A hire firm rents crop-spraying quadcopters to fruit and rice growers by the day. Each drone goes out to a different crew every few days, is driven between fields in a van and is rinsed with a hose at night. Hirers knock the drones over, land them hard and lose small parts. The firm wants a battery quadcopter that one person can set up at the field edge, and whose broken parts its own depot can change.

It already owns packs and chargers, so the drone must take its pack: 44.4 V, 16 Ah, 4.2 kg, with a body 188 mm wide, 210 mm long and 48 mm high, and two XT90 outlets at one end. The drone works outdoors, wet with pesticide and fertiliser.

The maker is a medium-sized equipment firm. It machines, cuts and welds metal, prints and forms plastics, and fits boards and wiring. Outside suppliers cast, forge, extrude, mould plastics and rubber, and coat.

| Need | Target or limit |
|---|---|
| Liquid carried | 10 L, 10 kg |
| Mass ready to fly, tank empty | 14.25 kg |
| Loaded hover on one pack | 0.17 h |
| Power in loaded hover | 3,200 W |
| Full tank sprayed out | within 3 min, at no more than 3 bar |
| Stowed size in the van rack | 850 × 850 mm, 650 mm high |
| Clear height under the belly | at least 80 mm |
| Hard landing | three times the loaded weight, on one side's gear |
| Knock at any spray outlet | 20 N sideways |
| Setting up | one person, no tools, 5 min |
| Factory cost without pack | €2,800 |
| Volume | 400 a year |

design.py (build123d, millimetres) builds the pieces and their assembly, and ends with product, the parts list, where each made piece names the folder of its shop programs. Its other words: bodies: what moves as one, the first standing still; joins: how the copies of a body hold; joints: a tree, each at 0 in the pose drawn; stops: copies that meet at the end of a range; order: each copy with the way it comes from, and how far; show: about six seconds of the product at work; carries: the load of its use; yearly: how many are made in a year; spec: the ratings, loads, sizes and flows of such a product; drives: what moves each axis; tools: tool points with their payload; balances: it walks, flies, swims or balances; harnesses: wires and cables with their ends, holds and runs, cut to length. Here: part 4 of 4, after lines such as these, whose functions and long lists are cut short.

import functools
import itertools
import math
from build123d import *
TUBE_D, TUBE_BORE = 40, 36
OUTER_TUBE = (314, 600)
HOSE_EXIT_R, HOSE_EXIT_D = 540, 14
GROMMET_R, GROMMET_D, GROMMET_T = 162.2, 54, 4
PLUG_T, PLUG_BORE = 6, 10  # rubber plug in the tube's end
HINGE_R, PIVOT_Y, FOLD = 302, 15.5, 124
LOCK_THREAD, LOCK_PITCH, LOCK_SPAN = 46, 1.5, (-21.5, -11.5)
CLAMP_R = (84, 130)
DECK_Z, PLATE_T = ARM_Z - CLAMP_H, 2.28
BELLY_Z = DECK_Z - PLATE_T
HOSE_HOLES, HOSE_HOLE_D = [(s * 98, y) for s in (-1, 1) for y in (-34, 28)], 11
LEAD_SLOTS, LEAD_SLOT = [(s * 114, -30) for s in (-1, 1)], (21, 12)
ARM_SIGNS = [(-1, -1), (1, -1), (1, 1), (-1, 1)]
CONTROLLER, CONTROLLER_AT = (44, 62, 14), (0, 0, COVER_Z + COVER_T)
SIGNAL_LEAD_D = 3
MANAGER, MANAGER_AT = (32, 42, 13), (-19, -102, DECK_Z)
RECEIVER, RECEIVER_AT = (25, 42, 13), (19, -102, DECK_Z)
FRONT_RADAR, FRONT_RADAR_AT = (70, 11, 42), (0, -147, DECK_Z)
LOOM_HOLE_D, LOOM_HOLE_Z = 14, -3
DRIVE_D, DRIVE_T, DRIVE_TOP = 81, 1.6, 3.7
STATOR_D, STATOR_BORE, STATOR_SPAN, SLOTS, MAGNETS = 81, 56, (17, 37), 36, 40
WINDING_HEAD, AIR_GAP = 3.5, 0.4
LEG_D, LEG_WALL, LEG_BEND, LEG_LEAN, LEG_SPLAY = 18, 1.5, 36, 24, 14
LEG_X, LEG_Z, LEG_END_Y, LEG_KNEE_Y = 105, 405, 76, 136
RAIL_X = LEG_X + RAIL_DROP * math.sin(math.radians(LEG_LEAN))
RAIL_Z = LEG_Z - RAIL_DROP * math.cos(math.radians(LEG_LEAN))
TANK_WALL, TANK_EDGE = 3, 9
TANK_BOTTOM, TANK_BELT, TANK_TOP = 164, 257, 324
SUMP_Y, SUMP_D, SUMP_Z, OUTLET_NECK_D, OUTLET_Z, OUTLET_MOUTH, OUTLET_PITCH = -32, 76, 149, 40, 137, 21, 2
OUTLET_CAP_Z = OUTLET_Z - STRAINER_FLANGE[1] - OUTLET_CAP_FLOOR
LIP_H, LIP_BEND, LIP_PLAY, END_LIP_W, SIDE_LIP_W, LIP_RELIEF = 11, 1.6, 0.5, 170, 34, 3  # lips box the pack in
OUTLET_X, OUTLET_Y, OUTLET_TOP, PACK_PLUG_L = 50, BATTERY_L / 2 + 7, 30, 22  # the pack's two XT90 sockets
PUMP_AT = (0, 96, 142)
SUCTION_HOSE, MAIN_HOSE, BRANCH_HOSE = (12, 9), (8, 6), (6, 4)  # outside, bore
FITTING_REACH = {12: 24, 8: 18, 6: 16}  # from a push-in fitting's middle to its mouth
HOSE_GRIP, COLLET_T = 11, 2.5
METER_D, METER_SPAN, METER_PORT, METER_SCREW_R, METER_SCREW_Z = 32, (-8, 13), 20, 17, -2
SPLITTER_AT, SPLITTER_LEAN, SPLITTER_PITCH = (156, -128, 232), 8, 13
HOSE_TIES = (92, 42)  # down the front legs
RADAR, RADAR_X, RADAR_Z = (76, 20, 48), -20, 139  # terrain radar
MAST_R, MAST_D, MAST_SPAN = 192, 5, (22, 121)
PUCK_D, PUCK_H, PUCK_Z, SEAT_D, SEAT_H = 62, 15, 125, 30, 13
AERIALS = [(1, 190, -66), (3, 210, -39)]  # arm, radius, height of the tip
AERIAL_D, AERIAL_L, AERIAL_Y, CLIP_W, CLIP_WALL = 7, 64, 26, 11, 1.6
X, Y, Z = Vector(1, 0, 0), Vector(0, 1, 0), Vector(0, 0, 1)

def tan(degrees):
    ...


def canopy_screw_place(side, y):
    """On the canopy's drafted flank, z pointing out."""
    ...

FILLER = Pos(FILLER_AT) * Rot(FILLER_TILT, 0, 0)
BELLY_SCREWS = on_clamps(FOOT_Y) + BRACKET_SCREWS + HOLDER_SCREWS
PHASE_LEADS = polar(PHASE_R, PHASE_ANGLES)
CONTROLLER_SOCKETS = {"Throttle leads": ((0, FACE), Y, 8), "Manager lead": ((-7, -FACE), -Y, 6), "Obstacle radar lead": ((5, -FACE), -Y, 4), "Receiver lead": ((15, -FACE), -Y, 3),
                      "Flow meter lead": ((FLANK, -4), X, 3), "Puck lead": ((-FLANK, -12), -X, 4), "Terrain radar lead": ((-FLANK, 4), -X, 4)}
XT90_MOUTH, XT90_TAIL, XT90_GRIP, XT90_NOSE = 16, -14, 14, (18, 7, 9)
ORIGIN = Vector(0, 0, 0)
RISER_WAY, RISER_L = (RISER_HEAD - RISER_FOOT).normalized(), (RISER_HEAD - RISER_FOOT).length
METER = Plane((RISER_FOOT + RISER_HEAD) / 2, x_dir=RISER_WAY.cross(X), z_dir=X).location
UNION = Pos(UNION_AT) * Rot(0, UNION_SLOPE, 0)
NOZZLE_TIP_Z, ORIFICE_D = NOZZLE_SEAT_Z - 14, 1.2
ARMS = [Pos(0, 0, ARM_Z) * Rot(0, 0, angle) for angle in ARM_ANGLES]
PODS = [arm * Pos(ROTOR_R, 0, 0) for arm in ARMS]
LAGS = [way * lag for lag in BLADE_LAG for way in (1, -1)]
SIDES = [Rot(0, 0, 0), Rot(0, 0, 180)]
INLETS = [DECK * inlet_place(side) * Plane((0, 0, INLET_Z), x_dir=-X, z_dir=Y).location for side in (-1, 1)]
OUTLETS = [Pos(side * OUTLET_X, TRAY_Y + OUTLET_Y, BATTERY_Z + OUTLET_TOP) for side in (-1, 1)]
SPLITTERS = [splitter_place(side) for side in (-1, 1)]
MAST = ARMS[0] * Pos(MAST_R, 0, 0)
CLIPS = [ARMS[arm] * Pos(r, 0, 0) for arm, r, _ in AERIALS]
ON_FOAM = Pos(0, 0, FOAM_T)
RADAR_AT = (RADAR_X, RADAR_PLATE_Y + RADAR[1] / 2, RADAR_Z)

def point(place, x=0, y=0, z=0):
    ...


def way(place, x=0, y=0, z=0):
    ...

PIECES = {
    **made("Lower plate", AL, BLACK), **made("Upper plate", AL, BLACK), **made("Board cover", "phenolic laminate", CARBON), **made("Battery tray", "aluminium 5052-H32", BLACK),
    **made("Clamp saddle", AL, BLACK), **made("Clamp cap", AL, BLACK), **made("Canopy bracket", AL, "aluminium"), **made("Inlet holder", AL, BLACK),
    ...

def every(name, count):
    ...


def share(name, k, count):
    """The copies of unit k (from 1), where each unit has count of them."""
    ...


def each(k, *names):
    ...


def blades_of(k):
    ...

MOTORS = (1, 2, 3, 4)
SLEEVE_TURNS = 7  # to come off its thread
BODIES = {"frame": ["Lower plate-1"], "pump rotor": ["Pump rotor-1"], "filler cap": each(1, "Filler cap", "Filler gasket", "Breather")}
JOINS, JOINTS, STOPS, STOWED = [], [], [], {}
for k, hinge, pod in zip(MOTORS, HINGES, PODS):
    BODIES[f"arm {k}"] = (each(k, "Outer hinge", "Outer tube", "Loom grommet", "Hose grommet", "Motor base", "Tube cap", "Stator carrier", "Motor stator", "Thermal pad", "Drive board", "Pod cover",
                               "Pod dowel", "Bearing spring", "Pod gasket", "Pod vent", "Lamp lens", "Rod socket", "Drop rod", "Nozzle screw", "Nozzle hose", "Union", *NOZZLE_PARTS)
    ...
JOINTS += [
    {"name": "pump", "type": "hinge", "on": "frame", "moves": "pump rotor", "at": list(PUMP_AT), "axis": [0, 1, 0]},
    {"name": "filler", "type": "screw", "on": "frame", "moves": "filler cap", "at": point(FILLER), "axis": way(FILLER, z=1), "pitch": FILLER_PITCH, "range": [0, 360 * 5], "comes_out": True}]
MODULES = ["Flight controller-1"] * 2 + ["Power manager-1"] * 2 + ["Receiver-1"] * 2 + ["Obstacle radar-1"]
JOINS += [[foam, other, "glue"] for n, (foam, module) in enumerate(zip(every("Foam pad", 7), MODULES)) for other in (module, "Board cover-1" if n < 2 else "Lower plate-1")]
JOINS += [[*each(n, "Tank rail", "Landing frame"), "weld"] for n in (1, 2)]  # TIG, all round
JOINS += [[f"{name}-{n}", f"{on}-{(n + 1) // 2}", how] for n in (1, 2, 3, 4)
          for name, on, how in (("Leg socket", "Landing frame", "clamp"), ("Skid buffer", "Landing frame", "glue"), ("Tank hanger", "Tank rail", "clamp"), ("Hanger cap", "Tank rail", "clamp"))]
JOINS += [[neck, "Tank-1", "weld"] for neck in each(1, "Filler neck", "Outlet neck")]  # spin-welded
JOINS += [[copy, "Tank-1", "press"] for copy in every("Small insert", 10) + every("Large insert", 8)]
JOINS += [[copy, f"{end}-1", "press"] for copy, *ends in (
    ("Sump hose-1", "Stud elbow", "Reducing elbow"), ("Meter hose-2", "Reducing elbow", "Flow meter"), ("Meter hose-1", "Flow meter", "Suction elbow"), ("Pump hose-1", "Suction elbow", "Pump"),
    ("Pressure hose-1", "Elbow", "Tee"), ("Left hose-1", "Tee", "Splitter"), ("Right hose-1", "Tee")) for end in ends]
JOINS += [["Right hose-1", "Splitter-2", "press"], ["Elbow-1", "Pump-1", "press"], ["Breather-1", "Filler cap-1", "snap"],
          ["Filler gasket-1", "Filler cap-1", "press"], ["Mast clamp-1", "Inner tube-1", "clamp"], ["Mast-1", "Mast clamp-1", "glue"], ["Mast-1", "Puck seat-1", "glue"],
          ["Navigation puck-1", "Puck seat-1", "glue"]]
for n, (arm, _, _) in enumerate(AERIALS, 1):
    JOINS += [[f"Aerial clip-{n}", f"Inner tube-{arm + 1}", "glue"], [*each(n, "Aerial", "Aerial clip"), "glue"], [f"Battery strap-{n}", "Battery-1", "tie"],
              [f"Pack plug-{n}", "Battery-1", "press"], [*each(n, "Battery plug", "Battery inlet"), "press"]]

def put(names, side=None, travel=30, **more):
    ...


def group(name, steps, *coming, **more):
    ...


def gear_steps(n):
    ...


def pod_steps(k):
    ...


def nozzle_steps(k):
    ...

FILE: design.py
def arm_steps(k):
    """The pod comes with its loom, whose plugs are drawn through the open arm ahead of it."""
    out, back = way(ARMS[k - 1], x=1), way(ARMS[k - 1], x=-1)
    collars = [put(f"Aerial clip-{n}", back, 150) for n, (arm, _, _) in enumerate(AERIALS, 1) if arm + 1 == k]
    if k == 1:
        collars += [put("Mast clamp-1", back, 130), put("Mast clamp screw-1", way(MAST, y=1))]
    return [*group(f"arm {k}", [
        put(f"Inner hinge-{k}"), put(f"Sleeve O-ring-{k}", in_place="opened"), put(f"Outer hinge-{k}", out), put(f"Fold spring-{k}", way(ARMS[k - 1], y=1)), put(f"Hinge pin-{k}", Z),
        put(f"Inner tube-{k}", back, 55), put(f"Outer tube-{k}", out, 45),
        put(each(2 * k - 1, "Inner tube screw", "Outer tube screw"), Z), put(each(2 * k, "Inner tube screw", "Outer tube screw"), -Z),
        put(f"Lock sleeve-{k}", out, 335), *collars, put(f"Arm grommet-{k}", back, 100), put(f"Hose grommet-{k}", -Z),
        *group(f"pod {k}", pod_steps(k), out, 55), put(f"Tube cap-{k}", Z), put(share("Tube cap screw", k, 4), Z)], Z, 60),
        put(share("Clamp cap", k, 2), Z), put(share("Clamp screw", k, 4), Z, 40), *nozzle_steps(k)]


def propeller_steps(k):
    washers = share("Friction washer", k, 4)
    return [*group(f"propeller {k}", [
        put(f"Propeller yoke-{k}"), put(washers[::2], Z), put(blades_of(k), Z), put(washers[1::2], Z), put(share("Blade wave washer", k, 2), Z), put(f"Propeller strap-{k}", Z),
        put(share("Strap screw", k, 2), Z), put(share("Pivot bolt", k, 2), Z)], Z), put(share("Yoke screw, thread lock", k, 4), Z)]


UNDERCARRIAGE = [
    put("Tank-1"), put(every("Small insert", 10) + share("Large insert", 1, 4), -Z, 60), put(share("Large insert", 2, 4), Z), put("Filler neck-1", way(FILLER, z=1)), put("Outlet neck-1", -Z),
    *group("outlet", [put("Outlet cap-1"), put("Sump strainer-1", Z), put("Outlet gasket-1", Z, 50), put(each(1, "Stud elbow", "Stud elbow collet"), -Z)], -Z, 50),
    *group("filler", [put("Filler cap-1"), put("Filler gasket-1", way(FILLER, z=-1)), put("Breather-1", way(FILLER, z=1))], way(FILLER, z=1), 25),
    *group("pump set", [put("Pump bracket-1"), put(every("Pump screw", 4), Z), put(each(1, "Pump", "Pump rotor") + every("Pump head screw", 7), -Z), put(every("Pump nut", 4), -Z, 60)], -Z),
    *group("radar", [put("Radar bracket-1"), put("Terrain radar-1", Y), put(every("Radar screw", 2), -Y)], -Z), put(every("Bracket screw", 6), -Z),
    put(every("Tray spacer", 4), Z), put("Battery tray-1", Z), put(every("Tray screw", 4), Z),
    *[put(share("Tank hanger", n, 2), way(side, x=1), 50) for n, side in enumerate(SIDES, 1)], put(every("Tank screw", 4), -Z, 60),
    put(["Elbow-1", *every("Elbow collet", 2)], -X, 20), put(each(1, "Sump hose", "Pump hose"), X),
    *group("meter", [put(["Flow meter-1", *every("Flow meter screw", 4)]), put("Meter hose-1", RISER_WAY), put("Meter hose-2", -RISER_WAY), put(["Suction elbow-1", *every("Suction elbow collet", 2)], RISER_WAY),
                     put(each(1, "Reducing elbow", "Reducer inlet collet", "Reducer outlet collet"), -RISER_WAY)], X),
    put("Pressure hose-1", in_place="threaded"), put(["Tee-1", *every("Tee collet", 3)], -Y, 14),
    put(each(1, "Left hose", "Right hose"), in_place="threaded"),
    *[put([*each(n, "Splitter", "Splitter inlet collet"), *share("Splitter outlet collet", n, 2)], way(place, z=1), 15) for n, place in enumerate(SPLITTERS, 1)],
    *gear_steps(1), *gear_steps(2)]

ORDER = [
    put("Lower plate-1"), put(every("Round grommet", 4) + every("Oval grommet", 2), Z),
    put(every("Clamp saddle", 8) + every("Canopy bracket", 4) + every("Battery inlet", 2), Z), put(every("Inlet holder", 2) + every("Arm dowel", 4), Z), put(every("Belly screw", len(BELLY_SCREWS)), -Z, 12),
    put(every("Board spacer", 4), Z), put("Power board-1", Z, 40), put(every("Power board screw", 4), -Z), put(every("Standoff", 4), Z),
    put("Board cover-1", Z), put(every("Board cover screw", 4), Z), put(every("Foam pad", 7), Z), put(sorted(set(MODULES)), Z),
    *group("undercarriage", UNDERCARRIAGE, -Z), put(every("Leg socket screw", 16), Z),
    *[step for k in MOTORS for step in arm_steps(k)],
    put("Mast-1", Z), put("Puck seat-1", Z), put("Navigation puck-1", Z), put(every("Aerial", 2), Z, 80),
    put("Upper plate-1", Z, 60), put(every("Upper plate screw", 16), Z), put("Canopy-1", Z, 80),
    *[put(share("Canopy screw", n, 2), canopy_screw_place(side, 0).z_dir) for n, side in ((1, -1), (2, 1))],
    *[step for k in MOTORS for step in propeller_steps(k)],
    put("Battery-1", path=[[0, 0, LIP_H], [0, 300, 0]]), put(every("Battery strap", 2), in_place="wound"), put(every("Pack plug", 2), Z, 14),
    *[put(f"Battery plug-{n}", way(inlet, z=1)) for n, inlet in enumerate(INLETS, 1)]]


# ---------------------------------------------------------------- wiring and spray lines
# Rails
#   44.4 V, 72 A in loaded hover: pack, two XT90 leads in parallel (AWG8), power board. The pack's switch, or pulling these plugs, cuts all drives.
#     Every XT90 has minus on pin 1 and plus on pin 2; the board's inlet pads have plus on 1.
#   44.4 V, 18 A a motor in hover and 55 A for seconds: power board J1 to J4 (XT60), arm loom (AWG12), drive board, phase leads, stator.
#   44.4 V, 1.4 A: power board J10 behind a 5 A fuse, pump lead, the pump's own driver.
#   5 V, 3 A: power manager (J9, 3 A fuse), flight controller, and from its sockets receiver, puck, radars and flow meter.
#   12 V and 3.3 V are made on each drive board, for its gates, lamp and controller.
# Signals
#   PWM1 to PWM4: controller, power board J18 and J11 to J14, arm loom, drive board J2, whose return has 100 ohms in it against motor current. PWM7: J17, pump lead.
#   S.BUS from the receiver, CAN from the puck and both radars, pulses from the flow meter: each on its own lead to the controller.

def on_board(board, ref, **more):
    return {"board": board, "ref": ref, **more}


def on_piece(copy, by, at, out, **more):
    return {"on": copy, "by": by, "at": list(at), "out": list(out), **more}


def controller_socket(name):
    at, out, pins = CONTROLLER_SOCKETS[name]
    return on_piece("Flight controller-1", f"JST GH {pins}", point(Pos(CONTROLLER_AT) * ON_FOAM, *at, CONTROLLER[2] / 2), out, row=list(Z.cross(out)), keyed="label")


def leg_tie(side, fore, drop, turn, d):
    """On a leg, so far below its knee; turn goes from its inner side away from the other leg."""
    leg = Vector(side * math.sin(math.radians(LEG_LEAN)), fore * tan(LEG_SPLAY), -math.cos(math.radians(LEG_LEAN)))
    inward = Vector(-side, 0, -tan(LEG_LEAN)).normalized().rotate(Axis(ORIGIN, leg), side * fore * turn)
    at = Vector(side * LEG_X, fore * LEG_KNEE_Y, LEG_Z) + leg * drop + inward * (LEG_D + d + 0.4) / 2
    return {"tie": f"Landing frame-{1 if side > 0 else 2}", "at": point(Pos(at)), "along": list(-leg.normalized())}


def signal_lead(name, after, unit, way_there, nets, holds=None):
    """A unit's own cable, to its socket on the flight controller."""
    colours = ("red", "black", "white", "yellow", "green", "blue")
    return {"name": name, "after": after, "ends": {"unit": unit, "fc": controller_socket(name)}, "holds": holds or {}, "runs": [["unit", *way_there, "fc"]],
            "cables": [{"kind": f"{len(nets)}x0.14 twisted cable", "d": SIGNAL_LEAD_D, "from": "unit", "to": "fc",
                        "cores": [[net, str(pin), str(pin), colour, 0.6 if net in ("+5V", "GND") else 0.02] for pin, (net, colour) in enumerate(zip(nets, colours), 1)]}]}


def heavy_pair(a, b, size, amps, rail="VBAT"):
    """a and b: the plus and minus pins at each end."""
    return [[net, start, finish, f"{size} silicone {colour}", amps] for net, start, finish, colour in zip((rail, "GND"), a, b, ("red", "black"))]


def battery_leads(n, side):
    inlet, outlet = INLETS[n - 1], OUTLETS[n - 1]
    return [
        {"name": f"Battery lead {n}",
         "ends": {"pack": on_piece("Battery-1", "XT90", point(outlet, z=PACK_PLUG_L), Z, row=[-1, 0, 0], drawn=f"Pack plug-{n}"),
                  "craft": on_piece(f"Battery inlet-{n}", "XT90", point(inlet, z=XT90_MOUTH + XT90_GRIP), way(inlet, z=1), row=way(inlet, x=1), drawn=f"Battery plug-{n}")},
         "runs": [{"via": ["pack", 133, point(outlet, z=PACK_PLUG_L + 24), [side * 33, 202, 386], point(inlet, z=XT90_MOUTH + XT90_GRIP + 32), "craft"], "dressed": True}],
         "wires": heavy_pair(("pack.2", "pack.1"), ("craft.2", "craft.1"), "AWG8", 36)},
        {"name": f"Inlet lead {n}", "after": "Standoff-1",
         "ends": {"inlet": on_piece(f"Battery inlet-{n}", "solder", point(inlet, z=XT90_TAIL), way(inlet, z=-1), row=way(inlet, x=1), pitch=11),
                  "board": on_board("Power board-1", f"J{6 + n}", out=[0, 1, 0])},
         "runs": [["inlet", 68, "board"]], "wires": heavy_pair(("inlet.2", "inlet.1"), ("board.1", "board.2"), "AWG8", 36)}]


def arm_lines(k):
    arm, pod, (side, fore) = ARMS[k - 1], PODS[k - 1], ARM_SIGNS[k - 1]
    drive, along, union = f"Drive board-{k}", way(arm, x=1), PODS[k - 1] * UNION
    splitter, mouth = (side + 3) // 2, FITTING_REACH[6] + COLLET_T
    hole_x, hole_y = HOSE_HOLES[2 * splitter - 2 + (fore > 0)]
    hub = lambda x, y, z: [side * x, fore * y, z]
    loom = {
        "name": f"Arm loom {k}", "after": f"Drive board screw-{3 * k}",
        "ends": {**{end: on_board("Power board-1", f"J{n}", keyed="length", after=f"Clamp screw-{4 * k}") for end, n in (("power", k), ("pulse", 10 + k))},
                 "drive": on_board(drive, "J1", out=way(arm, x=-1)), "throttle": on_board(drive, "J2", fitted_in_place=True)},
        "holds": {"root": {"at": point(arm, CLAMP_R[0] + 16), "along": along},
                  "grommet": {"by": f"Loom grommet-{k}", "at": point(arm, OUTER_TUBE[1] - PLUG_T / 2, 0, LOOM_HOLE_Z), "along": along}},
        "runs": [["power", 110, hub(44, 42, 465), hub(42, 56, 456), hub(54, 62, 446), "root"], ["pulse", 55, hub(36, 53, 443), hub(52, 61, 439), "root"],
                 {"via": ["root", 535, point(arm, 200, 0, 9), point(arm, HINGE_R, -2, 4), point(arm, 450, 0, 9), "grommet"], "cover": "braid"},
                 ["grommet", 35, "drive"], ["grommet", 35, "throttle"]],
        "wires": [*heavy_pair(("power.2", "power.1"), ("drive.1", "drive.2"), "AWG12", 18),
                  [f"PWM{k}>PWM", "pulse.1", "throttle.1", "AWG26 silicone white", 0.01], ["GND>PWM_RETURN", "pulse.2", "throttle.2", "AWG26 silicone black", 0.01]]}
    spray = {
        "name": f"Arm hose {k}", "after": f"Union-{k}",
        "ends": {"splitter": on_piece(f"Splitter-{splitter}", "fitting", point(SPLITTERS[splitter - 1], 0, fore * SPLITTER_PITCH / 2, mouth), way(SPLITTERS[splitter - 1], z=1)),
                 "union": on_piece(f"Union-{k}", "fitting", point(union, -mouth), way(union, x=-1))},
        "holds": {name: leg_tie(side, -1, drop, 32 + 18 * fore, BRANCH_HOSE[0]) for name, drop in zip(("leg", "knee"), HOSE_TIES)},
        "runs": [["splitter", 90 + 10 * fore, "leg", 52, "knee", 785 + 30 * fore, [side * (92 + 3 * fore), -108, 386 - 3 * fore], [hole_x, hole_y - 30, 388], [hole_x, hole_y, BELLY_Z - 4], [hole_x, hole_y, DECK_Z + 4],
                  hub(80, 22, 446), hub(60, 38, 452), hub(64, 54, 450), point(arm, 200, 0, -10), point(arm, HINGE_R, -3, -6), point(arm, HOSE_EXIT_R - 45, 0, 0),
                  point(arm, HOSE_EXIT_R, 0, 1 - TUBE_D / 2), "union"]],
        "cables": [{"kind": "white PU hose 6x4", "d": BRANCH_HOSE[0], "from": "splitter", "to": "union"}]}
    phases = [{"name": f"Phase {k}{phase}", "after": drive,
               "ends": {"coil": on_piece(f"Motor stator-{k}", "lead", point(pod, *at, STATOR_SPAN[0] - WINDING_HEAD), -Z), "drive": on_board(drive, f"J{3 + n}", out=[0, 0, 1])},
               "runs": [["coil", STATOR_SPAN[0] - WINDING_HEAD - DRIVE_TOP - 1, "drive"]], "wires": [[f"PHASE_{phase}", "coil.1", "drive.1", "AWG12 silicone black", 31]]} for n, (phase, at) in enumerate(zip("ABC", PHASE_LEADS))]
    return [loom, spray, *phases]


def through_slot(side, y):
    x, middle = LEAD_SLOTS[side > 0]
    return [[x, middle + y, BELLY_Z - 6], [x, middle + y, DECK_Z + 6]]


def module_end(copy, at, size, x, fore):
    return on_piece(copy, "lead", point(Pos(at) * ON_FOAM, x, fore * size[1] / 2, size[2] / 2), Y * fore)


def aerial_lead(n, side, lengths, inside, under):
    arm, r, tip = AERIALS[n - 1]
    tape = {"by": "tape", "on": f"Inner tube-{arm + 1}", "at": point(ARMS[arm], GROMMET_R + 12, TUBE_D / 2 + 0.8), "along": [0, 0, 1]}
    return {"name": f"Aerial lead {n}", "after": "Aerial-1", "holds": {"arm": tape},
            "ends": {"radio": module_end("Receiver-1", RECEIVER_AT, RECEIVER, 8 * side, 1), "aerial": on_piece(f"Aerial-{n}", "solder", point(CLIPS[n - 1], 0, AERIAL_Y, tip + AERIAL_L), Z)},
            "runs": [["radio", lengths[0], *inside, *through_slot(side, -6 * side), *under, point(ARMS[arm], GROMMET_R + 10, 24, -30), "arm",
                      lengths[1], point(ARMS[arm], (GROMMET_R + 12 + r) / 2, AERIAL_Y - 2, max(tip + AERIAL_L, 8) + 12), "aerial"]],
            "cables": [{"kind": "coax", "d": 1.13, "from": "radio", "to": "aerial"}]}


CAN = ["+5V", "GND", "CAN_H", "CAN_L"]
HARNESSES = [
    *battery_leads(1, -1), *battery_leads(2, 1), *[line for k in MOTORS for line in arm_lines(k)],
    {"name": "Throttle leads", "after": "Flight controller-1", "ends": {"fc": controller_socket("Throttle leads"), "board": on_board("Power board-1", "J18")},
     "runs": [["fc", 22, "board"]], "wires": [[f"PWM{pin}" if pin < 8 else "GND", f"fc.{pin}", f"board.{pin}", f"AWG28 silicone {'white' if pin < 8 else 'black'}", 0.02] for pin in range(1, 9)]},
    {"name": "Manager supply", "after": "Flight controller-1", "ends": {"unit": module_end("Power manager-1", MANAGER_AT, MANAGER, 0, 1), "board": on_board("Power board-1", "J9", keyed="label")},
     "runs": [["unit", 52, [-18, -70, 440], [-16, -62, 453], "board"]], "wires": heavy_pair(("unit.1", "unit.2"), ("board.2", "board.1"), "AWG20", 0.4, "VBAT_PMU")},
    {"name": "Pump lead", "after": "Aerial-1",
     "ends": {"pump": on_piece("Pump-1", "lead", point(Pos(PUMP_AT), 25, -40), X), "power": on_board("Power board-1", "J10", keyed="label"), "pulse": on_board("Power board-1", "J17", keyed="label")},
     "holds": {"rail": {"tie": "Tank rail-1", "at": [RAIL_X - 4, -92, RAIL_Z - 11], "along": [0, -1, 0]}, "fork": {"at": [22, -28, 458], "along": [-1, -1, 0]}},
     "runs": [{"via": ["pump", 255, [66, 40, 152], [108, 0, 172], [152, -45, 222], "rail", 340, [150, -110, 272], [134, -84, 335], *through_slot(1, 0), [92, -12, 440], [50, -12, 452], "fork"], "cover": "sleeve"},
              ["fork", 37, "power"], ["fork", 55, [4, -48, 452], "pulse"]],
     "wires": [*heavy_pair(("pump.1", "pump.2"), ("power.2", "power.1"), "AWG20", 1.4, "VBAT_PUMP"), ["PWM7", "pump.3", "pulse.1", "AWG26 silicone white", 0.01], ["GND", "pump.4", "pulse.2", "AWG26 silicone black", 0.3]]},
    signal_lead("Manager lead", "Flight controller-1", module_end("Power manager-1", MANAGER_AT, MANAGER, 12, 1), [54, [-6, -58, 438]], ["+5V", "GND", "+5V", "GND", "CAN_H", "CAN_L"]),
    signal_lead("Receiver lead", "Flight controller-1", module_end("Receiver-1", RECEIVER_AT, RECEIVER, 3, 1), [55, [22, -58, 438]], ["+5V", "GND", "SBUS"]),
    signal_lead("Obstacle radar lead", "Flight controller-1", module_end("Obstacle radar-1", FRONT_RADAR_AT, FRONT_RADAR, 4, 1), [115, [5, -60, 442]], CAN),
    signal_lead("Flow meter lead", "Aerial-1", on_piece("Flow meter-1", "lead", point(METER, z=METER_SPAN[1]), X),
                [175, [122, 54, 150], [148, 78, 228], "rail", 385, [152, 124, 275], [132, 90, 338], [118, 0, 385], *through_slot(1, 5), [92, -6, 438], [50, -4, 442]], ["+5V", "GND", "FLOW"],
                {"rail": {"tie": "Tank rail-1", "at": [RAIL_X - 4, 104, RAIL_Z - 10], "along": [0, 1, 0]}}),
    signal_lead("Terrain radar lead", "Aerial-1", on_piece("Terrain radar-1", "lead", point(Pos(RADAR_AT), -30, 0, RADAR[2] / 2), Z),
                [230, [-72, 180, 260], [-112, 165, 325], "leg", 320, [-112, 100, 376], [-114, 10, 392], *through_slot(-1, 1), [-92, -6, 438], [-50, 4, 442]], CAN,
                {"leg": leg_tie(-1, 1, 45, 0, SIGNAL_LEAD_D)}),
    signal_lead("Puck lead", "Aerial-1", on_piece("Navigation puck-1", "lead", point(Pos(MAST.position), 0, SEAT_D / 2 + 3, PUCK_Z), -Z),
                [48, "high", 35, "low", 337, point(MAST, -13, 8, 28), point(MAST, -16, 24, 0), point(MAST, -22, 28, -28), [-86, -120, 408], [-83, -85, 407], [-98, -54, 398],
                 *through_slot(-1, -5), [-92, -14, 440], [-50, -12, 442]], CAN,
                {name: {"tie": "Mast-1", "at": point(Pos(MAST.position), 0, (MAST_D + SIGNAL_LEAD_D) / 2 + 0.2, z), "along": [0, 0, -1]} for name, z in (("high", 82), ("low", 48))}),
    aerial_lead(1, 1, (330, 50), [[27, -60, 440], [34, -24, 444], [95, -18, 434]], [[128, -60, 405]]),
    aerial_lead(2, -1, (500, 70), [[8, -66, 448], [-8, -20, 455], [-95, 0, 436]], [[-130, 40, 405]])]


# ---------------------------------------------------------------- the product

def spun(turns):
    return {**{f"rotor {k}": 360 * turns for k in MOTORS}, "pump": 360 * turns}


PACKED = {name: value + 360 * 9 * name.startswith("rotor") for name, value in STOWED.items()}

# The spray's way: from the sump through meter, pump and tee to each splitter, and from each arm hose's union to its nozzle, about 1 L/min each
# The pump's 3 bar stand only behind it; the line from the sump is under suction
FLOWS = [*[{"of": "water", "bar": 3, "in": [0, SUMP_Y, OUTLET_CAP_Z], "out": point(place, y=SPLITTER_PITCH / 2, z=FITTING_REACH[6] - 2), "bore": 2.5} for place in SPLITTERS],
         *[{"of": "water", "bar": 3, "in": point(pod * UNION, x=2 - FITTING_REACH[6]), "out": point(pod, z=NOZZLE_TIP_Z + 2), "bore": 1} for pod in PODS]]

product = {
    "name": "Agricultural spraying quadcopter drone, 10 L",
    "yearly": 400,
    "pieces": PIECES,
    "bodies": BODIES,
    "joins": JOINS,
    "joints": JOINTS,
    "stops": STOPS,
    "drives": [*[{"joint": f"rotor {k}", "by": each(k, "Motor stator", "Rotor magnet ring"), "rated": 3, "peak": 6, "speed": 4440 * 6} for k in MOTORS],
               {"joint": "pump", "by": ["Pump-1", "Pump rotor-1"], "rated": 0.15, "peak": 0.3, "speed": 3500 * 6}],
    "tools": [{"on": "Tank-1", "at": [0, 0, TANK_BOTTOM + TANK_WALL], "payload_kg": 10}],
    "balances": True,
    "carries": [{"on": ["Tank-1"], "newtons": 100}],
    "harnesses": HARNESSES,
    "order": ORDER,
    "show": [{"move": {**spun(2), **{f"blade {n // 2 + 1}{'ab'[n % 2]}": -lag for n, lag in enumerate(LAGS)}}, "seconds": 1.2},
             {"move": spun(8), "seconds": 2.4, "steady": True},
             {"move": spun(9), "seconds": 0.6},
             {"move": {f"sleeve {k}.{part}": SLEEVE_TURNS * step for k in MOTORS for part, step in (("turn", 360), ("slide", LOCK_PITCH))}, "seconds": 0.6},
             {"move": PACKED, "seconds": 0.9},
             {"move": {f"fold {k}": FOLD for k in MOTORS}, "seconds": 1.4}],
    "spec": {"grams": 10050 + 4200,
             "volts": 44.4, "watts": 3200, "run_hours": 0.17, "use": "outdoor, wet", "rpm": 2900, "flows": FLOWS},
}
